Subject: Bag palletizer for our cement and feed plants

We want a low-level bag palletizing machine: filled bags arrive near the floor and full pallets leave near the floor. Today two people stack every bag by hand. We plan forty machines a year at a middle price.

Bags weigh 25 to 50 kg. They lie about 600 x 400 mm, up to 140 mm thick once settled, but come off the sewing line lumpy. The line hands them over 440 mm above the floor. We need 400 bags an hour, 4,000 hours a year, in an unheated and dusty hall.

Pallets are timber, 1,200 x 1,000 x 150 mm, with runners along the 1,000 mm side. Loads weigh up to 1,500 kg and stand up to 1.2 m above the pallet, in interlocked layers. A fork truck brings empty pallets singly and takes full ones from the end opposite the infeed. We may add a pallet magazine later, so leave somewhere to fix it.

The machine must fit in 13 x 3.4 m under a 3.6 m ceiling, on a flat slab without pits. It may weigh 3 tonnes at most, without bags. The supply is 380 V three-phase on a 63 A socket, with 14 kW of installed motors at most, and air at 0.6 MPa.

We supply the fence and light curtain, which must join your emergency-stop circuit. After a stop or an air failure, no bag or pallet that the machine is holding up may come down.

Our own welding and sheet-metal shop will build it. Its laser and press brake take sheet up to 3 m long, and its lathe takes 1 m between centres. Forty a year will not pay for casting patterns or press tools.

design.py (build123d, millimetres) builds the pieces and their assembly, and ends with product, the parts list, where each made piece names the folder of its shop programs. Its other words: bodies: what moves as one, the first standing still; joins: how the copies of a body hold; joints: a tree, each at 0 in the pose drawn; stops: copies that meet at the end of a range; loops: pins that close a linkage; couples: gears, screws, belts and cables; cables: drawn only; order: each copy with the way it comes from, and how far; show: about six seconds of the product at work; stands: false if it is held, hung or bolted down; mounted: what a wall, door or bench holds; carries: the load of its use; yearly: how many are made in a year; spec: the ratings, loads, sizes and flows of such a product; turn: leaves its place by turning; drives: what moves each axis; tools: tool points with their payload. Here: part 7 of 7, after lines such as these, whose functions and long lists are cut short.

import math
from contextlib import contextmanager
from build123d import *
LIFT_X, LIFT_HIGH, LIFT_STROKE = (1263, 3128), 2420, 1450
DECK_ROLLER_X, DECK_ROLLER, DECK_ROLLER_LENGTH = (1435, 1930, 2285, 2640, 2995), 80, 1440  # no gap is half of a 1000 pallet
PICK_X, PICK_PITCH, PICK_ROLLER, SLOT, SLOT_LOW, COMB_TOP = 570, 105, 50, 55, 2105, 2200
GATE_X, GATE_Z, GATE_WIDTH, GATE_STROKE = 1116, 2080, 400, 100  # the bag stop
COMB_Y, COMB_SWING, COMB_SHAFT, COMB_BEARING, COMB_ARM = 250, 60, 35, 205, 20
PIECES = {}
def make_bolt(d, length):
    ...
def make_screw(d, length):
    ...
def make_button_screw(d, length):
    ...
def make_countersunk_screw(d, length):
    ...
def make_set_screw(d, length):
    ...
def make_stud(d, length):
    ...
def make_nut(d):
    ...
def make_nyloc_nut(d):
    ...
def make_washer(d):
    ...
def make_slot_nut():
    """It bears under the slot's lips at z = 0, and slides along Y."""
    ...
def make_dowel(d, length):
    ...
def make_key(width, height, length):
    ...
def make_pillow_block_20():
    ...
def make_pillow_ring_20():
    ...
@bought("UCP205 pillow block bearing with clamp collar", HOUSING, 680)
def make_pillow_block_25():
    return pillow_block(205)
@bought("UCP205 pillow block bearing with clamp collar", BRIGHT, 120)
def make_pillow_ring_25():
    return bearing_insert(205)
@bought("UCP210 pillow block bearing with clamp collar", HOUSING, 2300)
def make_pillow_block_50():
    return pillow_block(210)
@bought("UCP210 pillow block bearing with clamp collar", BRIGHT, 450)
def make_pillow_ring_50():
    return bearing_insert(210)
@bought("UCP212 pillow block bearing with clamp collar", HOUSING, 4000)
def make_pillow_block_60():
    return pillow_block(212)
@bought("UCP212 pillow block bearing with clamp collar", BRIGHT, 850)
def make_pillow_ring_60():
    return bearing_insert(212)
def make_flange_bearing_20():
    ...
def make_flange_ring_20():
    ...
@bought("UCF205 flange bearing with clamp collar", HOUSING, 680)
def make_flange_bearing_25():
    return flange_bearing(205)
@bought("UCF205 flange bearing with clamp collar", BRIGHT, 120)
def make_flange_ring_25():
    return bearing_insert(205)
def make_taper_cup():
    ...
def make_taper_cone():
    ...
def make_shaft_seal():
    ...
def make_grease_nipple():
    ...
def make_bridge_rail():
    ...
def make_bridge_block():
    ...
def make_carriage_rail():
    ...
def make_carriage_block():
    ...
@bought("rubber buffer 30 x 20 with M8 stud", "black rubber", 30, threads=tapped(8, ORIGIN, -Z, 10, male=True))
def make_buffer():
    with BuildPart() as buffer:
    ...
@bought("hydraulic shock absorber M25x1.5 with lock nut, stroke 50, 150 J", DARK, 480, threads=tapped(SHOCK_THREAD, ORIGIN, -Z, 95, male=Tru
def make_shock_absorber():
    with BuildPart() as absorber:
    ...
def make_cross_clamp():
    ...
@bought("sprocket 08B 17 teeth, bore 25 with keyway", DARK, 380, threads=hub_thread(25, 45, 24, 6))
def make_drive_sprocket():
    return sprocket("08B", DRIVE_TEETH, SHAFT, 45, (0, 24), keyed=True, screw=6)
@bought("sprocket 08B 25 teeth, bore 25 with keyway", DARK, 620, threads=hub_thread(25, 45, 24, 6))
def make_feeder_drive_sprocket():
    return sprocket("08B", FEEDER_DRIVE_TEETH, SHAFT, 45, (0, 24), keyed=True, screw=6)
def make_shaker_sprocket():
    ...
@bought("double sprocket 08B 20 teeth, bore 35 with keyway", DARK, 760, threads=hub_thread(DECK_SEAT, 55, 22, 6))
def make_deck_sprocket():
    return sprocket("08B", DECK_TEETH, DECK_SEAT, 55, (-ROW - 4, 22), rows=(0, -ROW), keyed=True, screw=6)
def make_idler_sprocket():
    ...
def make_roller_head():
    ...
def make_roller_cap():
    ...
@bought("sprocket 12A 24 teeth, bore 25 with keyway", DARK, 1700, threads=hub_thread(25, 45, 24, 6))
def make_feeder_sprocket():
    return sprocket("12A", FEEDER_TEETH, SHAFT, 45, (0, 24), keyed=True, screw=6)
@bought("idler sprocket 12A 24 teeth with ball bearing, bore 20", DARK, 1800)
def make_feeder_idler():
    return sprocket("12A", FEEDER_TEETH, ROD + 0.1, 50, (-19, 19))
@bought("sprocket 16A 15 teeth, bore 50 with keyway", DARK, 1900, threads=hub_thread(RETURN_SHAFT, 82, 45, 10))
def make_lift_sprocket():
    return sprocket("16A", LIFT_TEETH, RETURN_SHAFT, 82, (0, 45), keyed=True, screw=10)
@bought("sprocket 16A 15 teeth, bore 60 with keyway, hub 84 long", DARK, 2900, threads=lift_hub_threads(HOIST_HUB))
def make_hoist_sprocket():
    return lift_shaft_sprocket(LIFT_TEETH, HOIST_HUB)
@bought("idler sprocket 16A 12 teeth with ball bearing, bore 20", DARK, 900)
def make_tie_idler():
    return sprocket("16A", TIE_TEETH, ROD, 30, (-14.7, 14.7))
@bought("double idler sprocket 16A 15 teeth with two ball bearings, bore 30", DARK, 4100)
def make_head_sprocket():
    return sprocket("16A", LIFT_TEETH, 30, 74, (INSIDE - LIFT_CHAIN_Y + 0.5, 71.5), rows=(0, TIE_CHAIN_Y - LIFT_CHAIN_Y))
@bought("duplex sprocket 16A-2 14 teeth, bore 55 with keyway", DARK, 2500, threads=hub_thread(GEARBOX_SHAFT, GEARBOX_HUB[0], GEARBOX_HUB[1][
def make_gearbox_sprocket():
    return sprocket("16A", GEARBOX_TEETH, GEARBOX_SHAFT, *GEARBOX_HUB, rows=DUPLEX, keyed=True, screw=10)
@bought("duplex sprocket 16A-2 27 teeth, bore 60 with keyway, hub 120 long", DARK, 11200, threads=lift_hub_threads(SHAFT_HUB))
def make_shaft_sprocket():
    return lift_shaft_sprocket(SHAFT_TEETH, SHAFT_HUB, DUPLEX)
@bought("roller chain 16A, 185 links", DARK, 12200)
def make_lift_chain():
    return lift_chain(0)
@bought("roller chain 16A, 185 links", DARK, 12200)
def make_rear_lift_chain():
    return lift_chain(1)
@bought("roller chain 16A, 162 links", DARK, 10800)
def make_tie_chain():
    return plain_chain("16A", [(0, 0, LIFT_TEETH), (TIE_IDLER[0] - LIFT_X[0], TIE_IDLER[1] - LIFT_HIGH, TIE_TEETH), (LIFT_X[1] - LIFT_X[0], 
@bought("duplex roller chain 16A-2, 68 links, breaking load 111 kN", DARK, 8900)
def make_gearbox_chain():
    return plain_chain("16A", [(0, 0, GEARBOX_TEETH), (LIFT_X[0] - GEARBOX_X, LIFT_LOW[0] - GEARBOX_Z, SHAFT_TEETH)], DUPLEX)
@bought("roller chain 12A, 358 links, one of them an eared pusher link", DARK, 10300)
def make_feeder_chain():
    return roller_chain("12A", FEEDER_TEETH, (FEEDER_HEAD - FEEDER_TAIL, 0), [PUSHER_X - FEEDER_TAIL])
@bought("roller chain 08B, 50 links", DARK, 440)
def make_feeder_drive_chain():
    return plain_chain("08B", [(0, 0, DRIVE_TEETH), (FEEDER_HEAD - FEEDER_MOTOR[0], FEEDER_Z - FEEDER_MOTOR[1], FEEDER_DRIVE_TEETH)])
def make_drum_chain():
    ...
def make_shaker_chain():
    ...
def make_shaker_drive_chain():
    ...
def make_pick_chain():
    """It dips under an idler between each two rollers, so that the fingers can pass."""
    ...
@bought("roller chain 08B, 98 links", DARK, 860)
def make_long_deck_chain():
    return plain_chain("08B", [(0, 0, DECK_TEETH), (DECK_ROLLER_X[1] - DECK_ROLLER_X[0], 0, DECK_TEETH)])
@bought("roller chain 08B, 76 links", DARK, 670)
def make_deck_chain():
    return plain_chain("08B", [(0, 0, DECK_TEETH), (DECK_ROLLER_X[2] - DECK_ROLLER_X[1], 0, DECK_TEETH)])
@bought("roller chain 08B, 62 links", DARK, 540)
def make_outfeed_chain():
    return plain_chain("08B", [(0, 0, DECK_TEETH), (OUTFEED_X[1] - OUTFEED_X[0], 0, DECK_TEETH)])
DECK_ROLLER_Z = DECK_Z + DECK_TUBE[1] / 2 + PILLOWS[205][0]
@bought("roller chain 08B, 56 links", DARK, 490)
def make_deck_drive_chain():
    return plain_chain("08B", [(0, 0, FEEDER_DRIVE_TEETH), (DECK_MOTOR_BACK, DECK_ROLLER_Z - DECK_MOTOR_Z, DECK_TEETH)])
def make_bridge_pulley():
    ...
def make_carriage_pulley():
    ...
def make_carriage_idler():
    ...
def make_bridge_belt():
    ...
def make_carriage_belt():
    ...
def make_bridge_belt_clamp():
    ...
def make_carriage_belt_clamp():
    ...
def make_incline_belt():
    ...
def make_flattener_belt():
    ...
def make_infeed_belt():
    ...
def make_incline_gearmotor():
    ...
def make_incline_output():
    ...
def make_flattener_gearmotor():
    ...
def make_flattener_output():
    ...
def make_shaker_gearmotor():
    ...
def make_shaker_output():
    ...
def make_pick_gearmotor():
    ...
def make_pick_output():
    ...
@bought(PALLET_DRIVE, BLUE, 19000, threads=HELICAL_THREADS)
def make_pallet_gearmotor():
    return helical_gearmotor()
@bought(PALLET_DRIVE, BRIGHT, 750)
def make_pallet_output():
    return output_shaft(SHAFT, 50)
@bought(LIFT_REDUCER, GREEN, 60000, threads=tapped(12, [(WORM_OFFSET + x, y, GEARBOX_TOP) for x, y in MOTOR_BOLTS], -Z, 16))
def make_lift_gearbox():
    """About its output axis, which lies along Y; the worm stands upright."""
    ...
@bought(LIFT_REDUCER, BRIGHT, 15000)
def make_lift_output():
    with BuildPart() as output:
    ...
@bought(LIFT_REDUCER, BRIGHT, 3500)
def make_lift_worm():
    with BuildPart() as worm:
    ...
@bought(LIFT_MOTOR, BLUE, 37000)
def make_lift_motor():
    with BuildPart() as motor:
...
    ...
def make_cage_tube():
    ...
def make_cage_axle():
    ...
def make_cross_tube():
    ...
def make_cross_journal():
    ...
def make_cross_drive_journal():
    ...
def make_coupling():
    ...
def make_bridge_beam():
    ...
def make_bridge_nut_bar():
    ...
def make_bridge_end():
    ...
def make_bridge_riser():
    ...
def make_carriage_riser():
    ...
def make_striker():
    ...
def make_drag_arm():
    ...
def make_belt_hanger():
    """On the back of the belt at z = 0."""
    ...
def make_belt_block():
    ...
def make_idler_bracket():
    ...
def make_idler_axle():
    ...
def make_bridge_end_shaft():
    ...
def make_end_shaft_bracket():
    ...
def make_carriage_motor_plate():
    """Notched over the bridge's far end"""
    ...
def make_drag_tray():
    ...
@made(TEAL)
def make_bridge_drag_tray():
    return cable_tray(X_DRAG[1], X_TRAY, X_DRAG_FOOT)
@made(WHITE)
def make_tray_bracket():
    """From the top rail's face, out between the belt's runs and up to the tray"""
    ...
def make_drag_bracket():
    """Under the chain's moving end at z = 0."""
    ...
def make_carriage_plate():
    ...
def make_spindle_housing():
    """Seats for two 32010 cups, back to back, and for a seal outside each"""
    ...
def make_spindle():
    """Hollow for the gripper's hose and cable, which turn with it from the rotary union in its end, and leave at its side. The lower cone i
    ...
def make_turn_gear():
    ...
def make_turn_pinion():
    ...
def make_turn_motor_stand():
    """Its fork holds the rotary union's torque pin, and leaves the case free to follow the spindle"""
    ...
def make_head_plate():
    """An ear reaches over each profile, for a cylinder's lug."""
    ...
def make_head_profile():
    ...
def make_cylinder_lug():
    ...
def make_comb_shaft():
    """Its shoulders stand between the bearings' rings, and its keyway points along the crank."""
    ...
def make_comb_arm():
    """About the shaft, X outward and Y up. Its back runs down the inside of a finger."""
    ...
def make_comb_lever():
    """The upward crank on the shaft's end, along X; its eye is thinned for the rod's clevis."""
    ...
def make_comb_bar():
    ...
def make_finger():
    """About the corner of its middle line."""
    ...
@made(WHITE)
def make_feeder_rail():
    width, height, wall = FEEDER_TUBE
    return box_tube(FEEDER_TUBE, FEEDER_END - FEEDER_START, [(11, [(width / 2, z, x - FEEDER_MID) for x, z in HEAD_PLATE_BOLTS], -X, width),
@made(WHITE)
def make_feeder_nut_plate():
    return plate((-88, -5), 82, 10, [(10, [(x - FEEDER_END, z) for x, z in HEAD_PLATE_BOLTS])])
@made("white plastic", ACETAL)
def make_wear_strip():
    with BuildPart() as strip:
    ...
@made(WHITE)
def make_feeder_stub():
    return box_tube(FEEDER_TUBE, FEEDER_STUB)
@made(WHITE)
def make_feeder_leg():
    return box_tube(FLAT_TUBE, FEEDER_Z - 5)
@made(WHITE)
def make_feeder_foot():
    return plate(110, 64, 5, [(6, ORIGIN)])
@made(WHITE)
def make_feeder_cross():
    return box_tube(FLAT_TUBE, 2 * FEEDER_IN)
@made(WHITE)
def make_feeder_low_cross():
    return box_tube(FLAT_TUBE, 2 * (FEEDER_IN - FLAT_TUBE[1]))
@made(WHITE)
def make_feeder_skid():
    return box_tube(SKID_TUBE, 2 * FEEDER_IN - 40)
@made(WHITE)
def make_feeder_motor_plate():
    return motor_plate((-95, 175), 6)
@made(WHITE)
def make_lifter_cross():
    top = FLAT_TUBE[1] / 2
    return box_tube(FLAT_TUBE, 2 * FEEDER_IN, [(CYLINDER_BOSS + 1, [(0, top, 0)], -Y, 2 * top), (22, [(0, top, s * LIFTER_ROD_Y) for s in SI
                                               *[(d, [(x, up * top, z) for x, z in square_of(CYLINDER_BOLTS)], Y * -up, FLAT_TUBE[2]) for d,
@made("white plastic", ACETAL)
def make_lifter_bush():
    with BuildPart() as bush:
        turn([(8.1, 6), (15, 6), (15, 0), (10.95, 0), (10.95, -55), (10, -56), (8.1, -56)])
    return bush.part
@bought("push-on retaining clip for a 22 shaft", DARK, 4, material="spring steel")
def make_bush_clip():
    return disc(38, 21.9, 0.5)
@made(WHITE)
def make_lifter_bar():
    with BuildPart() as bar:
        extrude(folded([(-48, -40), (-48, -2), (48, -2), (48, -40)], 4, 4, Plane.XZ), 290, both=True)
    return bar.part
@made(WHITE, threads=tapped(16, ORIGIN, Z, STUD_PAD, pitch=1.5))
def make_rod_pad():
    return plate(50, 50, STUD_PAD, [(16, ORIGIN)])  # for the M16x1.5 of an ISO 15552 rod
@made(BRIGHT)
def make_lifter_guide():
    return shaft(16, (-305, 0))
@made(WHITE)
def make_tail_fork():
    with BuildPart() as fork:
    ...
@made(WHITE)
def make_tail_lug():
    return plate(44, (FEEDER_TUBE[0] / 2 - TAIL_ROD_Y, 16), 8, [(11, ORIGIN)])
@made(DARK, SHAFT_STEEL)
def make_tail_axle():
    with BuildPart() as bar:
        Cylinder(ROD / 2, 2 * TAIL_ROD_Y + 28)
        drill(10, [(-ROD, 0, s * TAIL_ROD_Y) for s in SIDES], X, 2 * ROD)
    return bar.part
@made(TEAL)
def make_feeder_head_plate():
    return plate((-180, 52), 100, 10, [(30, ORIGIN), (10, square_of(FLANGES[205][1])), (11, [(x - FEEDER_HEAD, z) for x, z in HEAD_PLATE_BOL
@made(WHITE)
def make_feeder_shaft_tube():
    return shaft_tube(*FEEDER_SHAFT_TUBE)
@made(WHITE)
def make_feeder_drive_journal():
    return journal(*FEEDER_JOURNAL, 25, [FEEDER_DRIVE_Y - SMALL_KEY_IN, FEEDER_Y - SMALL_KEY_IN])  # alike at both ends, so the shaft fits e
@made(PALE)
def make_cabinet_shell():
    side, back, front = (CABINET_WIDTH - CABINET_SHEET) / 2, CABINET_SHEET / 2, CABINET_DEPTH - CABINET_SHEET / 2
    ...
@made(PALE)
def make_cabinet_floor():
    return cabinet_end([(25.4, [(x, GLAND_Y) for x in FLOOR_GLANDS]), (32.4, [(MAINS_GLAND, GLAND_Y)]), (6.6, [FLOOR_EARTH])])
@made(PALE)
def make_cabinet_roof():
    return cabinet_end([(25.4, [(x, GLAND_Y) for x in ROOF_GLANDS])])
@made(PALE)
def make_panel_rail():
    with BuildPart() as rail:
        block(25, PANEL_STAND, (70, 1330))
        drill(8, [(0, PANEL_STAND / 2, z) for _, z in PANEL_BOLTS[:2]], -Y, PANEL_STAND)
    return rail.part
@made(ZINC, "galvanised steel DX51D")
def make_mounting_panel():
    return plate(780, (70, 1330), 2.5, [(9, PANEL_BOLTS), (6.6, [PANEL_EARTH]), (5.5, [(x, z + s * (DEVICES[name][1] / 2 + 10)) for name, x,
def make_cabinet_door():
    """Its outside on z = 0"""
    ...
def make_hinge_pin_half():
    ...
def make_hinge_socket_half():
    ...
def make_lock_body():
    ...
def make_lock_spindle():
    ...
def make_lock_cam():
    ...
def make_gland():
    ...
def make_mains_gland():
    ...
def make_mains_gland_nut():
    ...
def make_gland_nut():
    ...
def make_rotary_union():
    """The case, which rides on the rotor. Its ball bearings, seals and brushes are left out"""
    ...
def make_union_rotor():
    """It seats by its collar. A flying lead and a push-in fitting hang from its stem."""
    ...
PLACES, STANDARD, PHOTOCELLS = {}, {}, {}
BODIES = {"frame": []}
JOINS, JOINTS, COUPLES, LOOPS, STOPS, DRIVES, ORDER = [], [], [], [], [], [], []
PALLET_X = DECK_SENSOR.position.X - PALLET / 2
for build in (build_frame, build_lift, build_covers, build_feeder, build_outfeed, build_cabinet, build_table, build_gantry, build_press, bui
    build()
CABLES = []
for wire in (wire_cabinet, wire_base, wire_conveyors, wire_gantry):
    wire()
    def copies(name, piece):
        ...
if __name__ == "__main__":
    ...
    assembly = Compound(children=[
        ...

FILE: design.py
        *copies("Terminal row", make_terminal_row()),  # Terminal row
        *copies("Gland", make_gland()),  # Gland
        *copies("Gland nut", make_gland_nut()),  # Gland nut
        *copies("Mains gland", make_mains_gland()),  # Mains gland
        *copies("Mains gland nut", make_mains_gland_nut()),  # Mains gland nut
        *copies("Cabinet door", make_cabinet_door()),  # Cabinet door
        *copies("Hinge pin half", make_hinge_pin_half()),  # Hinge pin half
        *copies("Hinge socket half", make_hinge_socket_half()),  # Hinge socket half
        *copies("Touch screen", make_touch_screen()),  # Touch screen
        *copies("Filter fan", make_filter_fan()),  # Filter fan
        *copies("Outlet filter", make_outlet_filter()),  # Outlet filter
        *copies("Main isolator", make_main_isolator()),  # Main isolator
        *copies("Stop button", make_stop_button()),  # Stop button
        *copies("Button nut", make_button_nut()),  # Button nut
        *copies("Reset button", make_reset_button()),  # Reset button
        *copies("Lock body", make_lock_body()),  # Lock body
        *copies("Lock spindle", make_lock_spindle()),  # Lock spindle
        *copies("Lock cam", make_lock_cam()),  # Lock cam
        *copies("Valve bank", make_valve_bank()),  # Valve bank
        *copies("Filter regulator", make_filter_regulator()),  # Filter regulator
        *copies("Mains plug", make_mains_plug()),  # Mains plug
        *copies("Hose plug", make_hose_plug()),  # Hose plug
        *copies("Press cylinder", make_press_cylinder()),  # Press cylinder
        *copies("Press slide", make_press_slide()),  # Press slide
        *copies("Bag stop", make_bag_stop()),  # Bag stop
        *copies("Near table side", make_near_table_side()),  # Near table side
        *copies("Table tie", make_table_tie()),  # Table tie
        *copies("Far table side", make_far_table_side()),  # Far table side
        *copies("Table motor plate", make_table_motor_plate()),  # Table motor plate
        *copies("Motor bracket", make_motor_bracket()),  # Motor bracket
        *copies("Table lug", make_table_lug()),  # Table lug
        *copies("Gusset", make_gusset()),  # Gusset
        *copies("Pick gearmotor", make_pick_gearmotor()),  # Pick gearmotor
        *copies("Pick output", make_pick_output()),  # Pick output
        *copies("Idler sprocket", make_idler_sprocket()),  # Idler sprocket
        *copies("Idler pin", make_idler_pin()),  # Idler pin
        *copies("Pick tube", make_pick_tube()),  # Pick tube
        *copies("Roller cap", make_roller_cap()),  # Roller cap
        *copies("Roller head", make_roller_head()),  # Roller head
        *copies("Pick axle", make_pick_axle()),  # Pick axle
        *copies("Pick chain", make_pick_chain()),  # Pick chain
        *copies("Shaker gearmotor", make_shaker_gearmotor()),  # Shaker gearmotor
        *copies("Shaker output", make_shaker_output()),  # Shaker output
        *copies("Shaker tube", make_shaker_tube()),  # Shaker tube
        *copies("Shaker end", make_shaker_end()),  # Shaker end
        *copies("Shaker shaft", make_shaker_shaft()),  # Shaker shaft
        *copies("Pillow block 20", make_pillow_block_20()),  # Pillow block 20
        *copies("Pillow ring 20", make_pillow_ring_20()),  # Pillow ring 20
        *copies("Shaker sprocket", make_shaker_sprocket()),  # Shaker sprocket
        *copies("Shaker chain", make_shaker_chain()),  # Shaker chain
        *copies("Shaker drive chain", make_shaker_drive_chain()),  # Shaker drive chain
        *copies("Table pan", make_table_pan()),  # Table pan
        *copies("Stalk foot", make_stalk_foot()),  # Stalk foot
        *copies("Near outrigger", make_near_outrigger()),  # Near outrigger
        *copies("Tall stalk", make_tall_stalk()),  # Tall stalk
        *copies("Bag guide", make_bag_guide()),  # Bag guide
        *copies("Guide pad", make_guide_pad()),  # Guide pad
        *copies("Long guide arm", make_long_guide_arm()),  # Long guide arm
        *copies("Cross clamp", make_cross_clamp()),  # Cross clamp
        *copies("Far outrigger", make_far_outrigger()),  # Far outrigger
        *copies("Shaker guard", make_shaker_guard()),  # Shaker guard
        *copies("Bridge rail", make_bridge_rail()),  # Bridge rail
        *copies("Cross tube", make_cross_tube()),  # Cross tube
        *copies("Cross journal", make_cross_journal()),  # Cross journal
        *copies("Bridge pulley", make_bridge_pulley()),  # Bridge pulley
        *copies("Cross drive journal", make_cross_drive_journal()),  # Cross drive journal
        *copies("Coupling", make_coupling()),  # Coupling
        *copies("Bridge reducer", make_bridge_reducer()),  # Bridge reducer
        *copies("Bridge sun", make_bridge_sun()),  # Bridge sun
        *copies("Bridge output", make_bridge_output()),  # Bridge output
        *copies("Large servo", make_large_servo()),  # Large servo
        *copies("Large rotor", make_large_rotor()),  # Large rotor
        *copies("Bridge belt", make_bridge_belt()),  # Bridge belt
        *copies("Bridge block", make_bridge_block()),  # Bridge block
        *copies("Bridge riser", make_bridge_riser()),  # Bridge riser
        *copies("Bridge end", make_bridge_end()),  # Bridge end
        *copies("Bridge beam", make_bridge_beam()),  # Bridge beam
        *copies("Bridge nut bar", make_bridge_nut_bar()),  # Bridge nut bar
        *copies("Belt hanger", make_belt_hanger()),  # Belt hanger
        *copies("Striker", make_striker()),  # Striker
        *copies("Idler bracket", make_idler_bracket()),  # Idler bracket
        *copies("Carriage motor plate", make_carriage_motor_plate()),  # Carriage motor plate
        *copies("Drag arm", make_drag_arm()),  # Drag arm
        *copies("Drag tray", make_drag_tray()),  # Drag tray
        *copies("Carriage stop", make_carriage_stop()),  # Carriage stop
        *copies("Bridge drag chain", make_bridge_drag_chain()),  # Bridge drag chain
        *copies("Bridge belt clamp", make_bridge_belt_clamp()),  # Bridge belt clamp
        *copies("Carriage rail", make_carriage_rail()),  # Carriage rail
        *copies("Carriage reducer", make_carriage_reducer()),  # Carriage reducer
        *copies("Carriage sun", make_carriage_sun()),  # Carriage sun
        *copies("Carriage output", make_carriage_output()),  # Carriage output
        *copies("Small servo", make_small_servo()),  # Small servo
        *copies("Small rotor", make_small_rotor()),  # Small rotor
        *copies("Carriage pulley", make_carriage_pulley()),  # Carriage pulley
        *copies("Idler axle", make_idler_axle()),  # Idler axle
        *copies("Set collar", make_set_collar()),  # Set collar
        *copies("Carriage idler", make_carriage_idler()),  # Carriage idler
        *copies("Carriage block", make_carriage_block()),  # Carriage block
        *copies("Carriage riser", make_carriage_riser()),  # Carriage riser
        *copies("Carriage plate", make_carriage_plate()),  # Carriage plate
        *copies("Drag bracket", make_drag_bracket()),  # Drag bracket
        *copies("Turn sensor lug", make_turn_sensor_lug()),  # Turn sensor lug
        *copies("Belt block", make_belt_block()),  # Belt block
        *copies("Drag chain", make_drag_chain()),  # Drag chain
        *copies("Carriage belt", make_carriage_belt()),  # Carriage belt
        *copies("Carriage belt clamp", make_carriage_belt_clamp()),  # Carriage belt clamp
        *copies("Spindle housing", make_spindle_housing()),  # Spindle housing
        *copies("Taper cup", make_taper_cup()),  # Taper cup
        *copies("Taper cone", make_taper_cone()),  # Taper cone
        *copies("Shaft seal", make_shaft_seal()),  # Shaft seal
        *copies("Grease nipple", make_grease_nipple()),  # Grease nipple
        *copies("Spindle", make_spindle()),  # Spindle
        *copies("Turn gear", make_turn_gear()),  # Turn gear
        *copies("Lock nut", make_lock_nut()),  # Lock nut
        *copies("Turn motor stand", make_turn_motor_stand()),  # Turn motor stand
        *copies("Turn reducer", make_turn_reducer()),  # Turn reducer
        *copies("Turn sun", make_turn_sun()),  # Turn sun
        *copies("Turn output", make_turn_output()),  # Turn output
        *copies("Turn pinion", make_turn_pinion()),  # Turn pinion
        *copies("Rotary union", make_rotary_union()),  # Rotary union
        *copies("Union rotor", make_union_rotor()),  # Union rotor
        *copies("Head plate", make_head_plate()),  # Head plate
        *copies("Cylinder lug", make_cylinder_lug()),  # Cylinder lug
        *copies("Head profile", make_head_profile()),  # Head profile
        *copies("Comb shaft", make_comb_shaft()),  # Comb shaft
        *copies("Comb lever", make_comb_lever()),  # Comb lever
        *copies("Comb arm", make_comb_arm()),  # Comb arm
        *copies("Comb bar", make_comb_bar()),  # Comb bar
        *copies("Finger", make_finger()),  # Finger
        *copies("Swing cylinder", make_swing_cylinder()),  # Swing cylinder
        *copies("Swing rod", make_swing_rod()),  # Swing rod
        *copies("Pivot pin", make_pivot_pin()),  # Pivot pin
        *copies("Clevis pin", make_clevis_pin()),  # Clevis pin
        *copies("Cantilever bar", make_cantilever_bar()),  # Cantilever bar
        *copies("Cantilever arm", make_cantilever_arm()),  # Cantilever arm
        *copies("Cantilever root", make_cantilever_root()),  # Cantilever root
        *copies("Cantilever riser", make_cantilever_riser()),  # Cantilever riser
        *copies("Press lug", make_press_lug()),  # Press lug
        *copies("Press hanger", make_press_hanger()),  # Press hanger
        *copies("Cage shaft", make_cage_shaft()),  # Cage shaft
        *copies("Cage disc", make_cage_disc()),  # Cage disc
        *copies("Cage tube", make_cage_tube()),  # Cage tube
        *copies("Cage axle", make_cage_axle()),  # Cage axle
        *copies("Press arm", make_press_arm()),  # Press arm
        *copies("Flange bearing 20", make_flange_bearing_20()),  # Flange bearing 20
        *copies("Flange ring 20", make_flange_ring_20()),  # Flange ring 20
        *copies("Press tie", make_press_tie()),  # Press tie
        *copies("Press pin", make_press_pin()),  # Press pin
        *copies("Near upper incline side", make_near_upper_incline_side()),  # Near upper incline side
        *copies("Near lower incline side", make_near_lower_incline_side()),  # Near lower incline side
        *copies("Conveyor tie", make_conveyor_tie()),  # Conveyor tie
        *copies("Jack lug", make_jack_lug()),  # Jack lug
        *copies("Far upper incline side", make_far_upper_incline_side()),  # Far upper incline side
        *copies("Far lower incline side", make_far_lower_incline_side()),  # Far lower incline side
        *copies("Incline bed", make_incline_bed()),  # Incline bed
        *copies("Guard nut bar", make_guard_nut_bar()),  # Guard nut bar
        *copies("Incline gearmotor", make_incline_gearmotor()),  # Incline gearmotor
        *copies("Incline output", make_incline_output()),  # Incline output
        *copies("Drum tube", make_drum_tube()),  # Drum tube
        *copies("Drum disc", make_drum_disc()),  # Drum disc
        *copies("Head drum shaft", make_head_drum_shaft()),  # Head drum shaft
        *copies("Take up", make_take_up()),  # Take up
        *copies("Tail drum shaft", make_tail_drum_shaft()),  # Tail drum shaft
        *copies("Drum chain", make_drum_chain()),  # Drum chain
        *copies("Incline belt", make_incline_belt()),  # Incline belt
        *copies("Drum guard", make_drum_guard()),  # Drum guard
        *copies("Incline hanger", make_incline_hanger()),  # Incline hanger
        *copies("Stalk base", make_stalk_base()),  # Stalk base
        *copies("Stalk", make_stalk()),  # Stalk
        *copies("Incline pan", make_incline_pan()),  # Incline pan
        *copies("Leg sleeve", make_leg_sleeve()),  # Leg sleeve
        *copies("Sleeve pad", make_sleeve_pad()),  # Sleeve pad
        *copies("Incline leg", make_incline_leg()),  # Incline leg
        *copies("Leg pad", make_leg_pad()),  # Leg pad
        *copies("Near flattener side", make_near_flattener_side()),  # Near flattener side
        *copies("Far flattener side", make_far_flattener_side()),  # Far flattener side
        *copies("Flattener bed", make_flattener_bed()),  # Flattener bed
        *copies("Flattener gearmotor", make_flattener_gearmotor()),  # Flattener gearmotor
        *copies("Flattener output", make_flattener_output()),  # Flattener output
        *copies("Flattener belt", make_flattener_belt()),  # Flattener belt
        *copies("Near infeed side", make_near_infeed_side()),  # Near infeed side
        *copies("Far infeed side", make_far_infeed_side()),  # Far infeed side
        *copies("Infeed bed", make_infeed_bed()),  # Infeed bed
        *copies("Infeed belt", make_infeed_belt()),  # Infeed belt
        *copies("Block photocell", make_block_photocell()),  # Block photocell
        *copies("Slot nut", make_slot_nut()),  # Slot nut
        *copies("Infeed guide", make_infeed_guide()),  # Infeed guide
        *copies("Guide arm", make_guide_arm()),  # Guide arm
        *copies("Infeed leg", make_infeed_leg()),  # Infeed leg
        *copies("Slotted bracket web", make_slotted_bracket_web()),  # Slotted bracket web
        *copies("Slotted bracket flange", make_slotted_bracket_flange()),  # Slotted bracket flange
        *copies("Photocell stalk", make_photocell_stalk()),  # Photocell stalk
        *copies("End shaft bracket", make_end_shaft_bracket()),  # End shaft bracket
        *copies("Bridge end shaft", make_bridge_end_shaft()),  # Bridge end shaft
        *copies("Flattener guard", make_flattener_guard()),  # Flattener guard
        *copies("Flattener guard face", make_flattener_guard_face()),  # Flattener guard face
        *copies("Bolt M6x12", make_bolt(6, 12)),  # Bolt M6x12
        *copies("Bolt M6x20", make_bolt(6, 20)),  # Bolt M6x20
        *copies("Bolt M8x20", make_bolt(8, 20)),  # Bolt M8x20
        *copies("Bolt M8x40", make_bolt(8, 40)),  # Bolt M8x40
        *copies("Bolt M8x60", make_bolt(8, 60)),  # Bolt M8x60
        *copies("Bolt M10x20", make_bolt(10, 20)),  # Bolt M10x20
        *copies("Bolt M10x25", make_bolt(10, 25)),  # Bolt M10x25
        *copies("Bolt M10x30", make_bolt(10, 30)),  # Bolt M10x30
        *copies("Bolt M10x35", make_bolt(10, 35)),  # Bolt M10x35
        *copies("Bolt M10x70", make_bolt(10, 70)),  # Bolt M10x70
        *copies("Bolt M12x40", make_bolt(12, 40)),  # Bolt M12x40
        *copies("Bolt M16x45", make_bolt(16, 45)),  # Bolt M16x45
        *copies("Bolt M16x60", make_bolt(16, 60)),  # Bolt M16x60
        *copies("Button screw M6x12", make_button_screw(6, 12)),  # Button screw M6x12
        *copies("Countersunk screw M4x16", make_countersunk_screw(4, 16)),  # Countersunk screw M4x16
        *copies("Dowel 6x30", make_dowel(6, 30)),  # Dowel 6x30
        *copies("Key 6x6x25", make_key(6, 6, 25)),  # Key 6x6x25
        *copies("Key 8x7x25", make_key(8, 7, 25)),  # Key 8x7x25
        *copies("Key 8x7x36", make_key(8, 7, 36)),  # Key 8x7x36
        *copies("Key 10x8x36", make_key(10, 8, 36)),  # Key 10x8x36
        *copies("Key 14x9x32", make_key(14, 9, 32)),  # Key 14x9x32
        *copies("Key 14x9x45", make_key(14, 9, 45)),  # Key 14x9x45
        *copies("Key 18x11x80", make_key(18, 11, 80)),  # Key 18x11x80
        *copies("Key 18x11x110", make_key(18, 11, 110)),  # Key 18x11x110
        *copies("Nut M5", make_nut(5)),  # Nut M5
        *copies("Nut M6", make_nut(6)),  # Nut M6
        *copies("Nut M8", make_nut(8)),  # Nut M8
        *copies("Nut M10", make_nut(10)),  # Nut M10
        *copies("Nut M12", make_nut(12)),  # Nut M12
        *copies("Nut M16", make_nut(16)),  # Nut M16
        *copies("Nyloc nut M10", make_nyloc_nut(10)),  # Nyloc nut M10
        *copies("Nyloc nut M12", make_nyloc_nut(12)),  # Nyloc nut M12
        *copies("Nyloc nut M16", make_nyloc_nut(16)),  # Nyloc nut M16
        *copies("Nyloc nut M20", make_nyloc_nut(20)),  # Nyloc nut M20
        *copies("Screw M5x8", make_screw(5, 8)),  # Screw M5x8
        *copies("Screw M5x12", make_screw(5, 12)),  # Screw M5x12
        *copies("Screw M5x20", make_screw(5, 20)),  # Screw M5x20
        *copies("Screw M5x35", make_screw(5, 35)),  # Screw M5x35
        *copies("Screw M6x25", make_screw(6, 25)),  # Screw M6x25
        *copies("Screw M6x35", make_screw(6, 35)),  # Screw M6x35
        *copies("Screw M6x50", make_screw(6, 50)),  # Screw M6x50
        *copies("Screw M8x16", make_screw(8, 16)),  # Screw M8x16
        *copies("Screw M8x25", make_screw(8, 25)),  # Screw M8x25
        *copies("Screw M8x55", make_screw(8, 55)),  # Screw M8x55
        *copies("Set screw M6x10", make_set_screw(6, 10)),  # Set screw M6x10
        *copies("Set screw M10x16", make_set_screw(10, 16)),  # Set screw M10x16
        *copies("Stud M10x130", make_stud(10, 130)),  # Stud M10x130
        *copies("Stud M12x230", make_stud(12, 230)),  # Stud M12x230
        *copies("Stud M16x100", make_stud(16, 100)),  # Stud M16x100
        *copies("Stud M16x450", make_stud(16, 450)),  # Stud M16x450
        *copies("Washer M20", make_washer(20)),  # Washer M20
    ])

CONVEYORS = {"infeed belt": 560, "incline belt": 560, "flattener belt": -560, "shaker rollers": 840, "pick rollers": 840}
COMBS_OPEN, COMBS_SHUT = [{"near comb": angle, "far comb": angle} for angle in (COMB_SWING, 0)]

product = {
    "name": "Low-level bag palletizer",  # the site's fence and light curtain are left out
    "yearly": 40,

    "pieces": {name: PIECES[name] for name in PLACES},
    "bodies": BODIES,
    # Welds are MIG fillets, stitched on sheet.
    "joins": JOINS,  # set screws, studs, plain nuts and screws in tapped holes get medium threadlocker, which is no join here
    "joints": JOINTS,
    "stops": STOPS,
    "loops": LOOPS,
    "couples": COUPLES,
    "drives": DRIVES,
    "tools": [{"on": "Head plate-1", "at": [PICK_X, 0, 2300], "payload_kg": 50},  # a bag
              {"on": "Deck rail-1", "at": [PALLET_X, 0, DECK_ROLLER_Z + DECK_ROLLER / 2], "payload_kg": 1500}],  # a full pallet; it lies on the rollers that the rails carry
    # Rails
    #   380 V 63 A: mains plug, 5 x 10 mm2 through the mains gland, lower terminals, the padlockable isolator on the door, breakers
    #   380 V for the drives, 36 A with all at full load and 56 A with the servos at their peak: through two 65 A contactors in series, which the safety relay holds in
    #   24 V 10 A: power supply; PLC, safety relay, screen, fan, coils, valves, the bridge's brake, sensors and beacon draw 6 A
    #   24 V for the valves: from the safety relay's instant contacts to the dump valve and to the common of Y1 to Y12
    #   Earth: terminals, studs on panel, cabinet floor, door and frame, and a core in every motor cable
    #   Air 0.6 MPa: hose plug, orange hose, filter regulator with dump valve, the valve bank of lifters and bag stop, blue hose, the rotary union on the spindle, the gripper's valve bank
    # Motors, brakes and encoders
    #   lift 4 kW 8.8 A and its brake: inverter 13 A and its brake output; 7 x 2.5 mm2, floor gland 2
    #   feeder, deck and outfeed rollers, 0.75 kW 2 A each: starters 1 to 3; 4 x 1.5 mm2, floor glands 3, 4 and 1, the deck's in a hanging loop
    #   infeed, flattener and shaker, 0.75 kW 2 A each, and incline, 1.5 kW 3.7 A: starters 4 to 7; 4 x 1.5 mm2, roof glands 1 to 4
    #   pick rollers 0.75 kW 2 A: their inverter, which slows the bag to 0.1 m/s before it meets the bag stop; 4 x 1.5 mm2, roof gland 5
    #   bridge servo 4.5 A, 13.5 A peak, and its brake: large driver and its brake output; 6 x 1.5 mm2 and encoder cable, roof gland 7
    #   carriage servo 2.6 A, 7.8 A peak: small driver 1; 4 x 1 mm2 and encoder cable, roof gland 8, the bridge's drag chain
    #   turn servo 2.6 A, 7.8 A peak: small driver 2; 4 x 1 mm2 and encoder cable, roof gland 9, both drag chains
    #   cabinet fan: 24 V from the lower terminals, in a loop to the door
    # PLC inputs and outputs
    #   X8 bag, Y0 beacon: roof gland 6, roof gland 5; X12, X13 bridge overtravel, roof gland 1
    #   X14 carriage home, X15 turn home: roof gland 10; X16 to X19 reed switches and Y1 to Y4 gripper valves: 12 x 0.34 mm2, the rotary union's slip ring, and its rotor's lead through the spindle
    #   Y7 to Y12 valves of lifters and bag stop, floor gland 6; Y13 to Y19 starter coils; drivers and inverters by bus; screen by its own cable
    # Emergency stop
    #   Five buttons lie in series in both channels of the safety relay: door, front post (floor gland 5), rear post (floor gland 1), incline and infeed (roof gland 2).
    #   The site's gate switch and light curtain go into the same chain at the lower terminals.
    #   At once the valves lose their 24 V, the dump valve (floor gland 6) vents the air, and the drivers ramp down; pilot check valves keep combs and lifters where they are.
    #   After 0.5 s the delayed contacts take the torque off and open both contactors, and the brakes of lift and bridge close by their springs. Only the reset button restores this.
    "cables": CABLES,  # a loom, and the leads of a cylinder's two reed switches, are one cable each
    "order": ORDER,  # each weldment is painted before anything is screwed to it, which has no step here
    "carries": [{"on": [f"Deck roller tube-{n}" for n in (1, 2, 3, 4)], "newtons": 15000}],  # the heaviest pallet, 1500 kg
    "stands": False,  # the base rails and the conveyors' feet are anchored to the floor; the feeder's feet rest on it
    "mounted": [f"{piece}-{n + 1}" for piece in ("Short base rail", "Long base rail", "Leg foot", "Feeder foot") for n in range(len(PLACES[piece]))],
    "spec": {"grams": 2470000, "volts": 380, "watts": 14000},  # the mass is an estimate: 2200 kg, with 100 kg of infeed and 170 kg of outfeed
    "show": [
        {"move": {**CONVEYORS, **COMBS_OPEN, "lifter 1": 60, "lifter 2": 60, "feeder chains": 210, "deck rollers": 210, "outfeed rollers": 210, "bag stop": GATE_STROKE}, "seconds": 1, "steady": True},
        {"move": {**COMBS_SHUT, "bag stop": 0}, "seconds": 0.4},
        {"move": {"bridge": 1900, "carriage": -300, "turn": 90, "lift": LIFT_STROKE}, "seconds": 2},
        {"move": COMBS_OPEN, "seconds": 0.4},
        {"move": {"bridge": 1200, "carriage": 0, "turn": 0}, "seconds": 0.7},
        {"move": {"bridge": 0}, "seconds": 1},
    ],
}
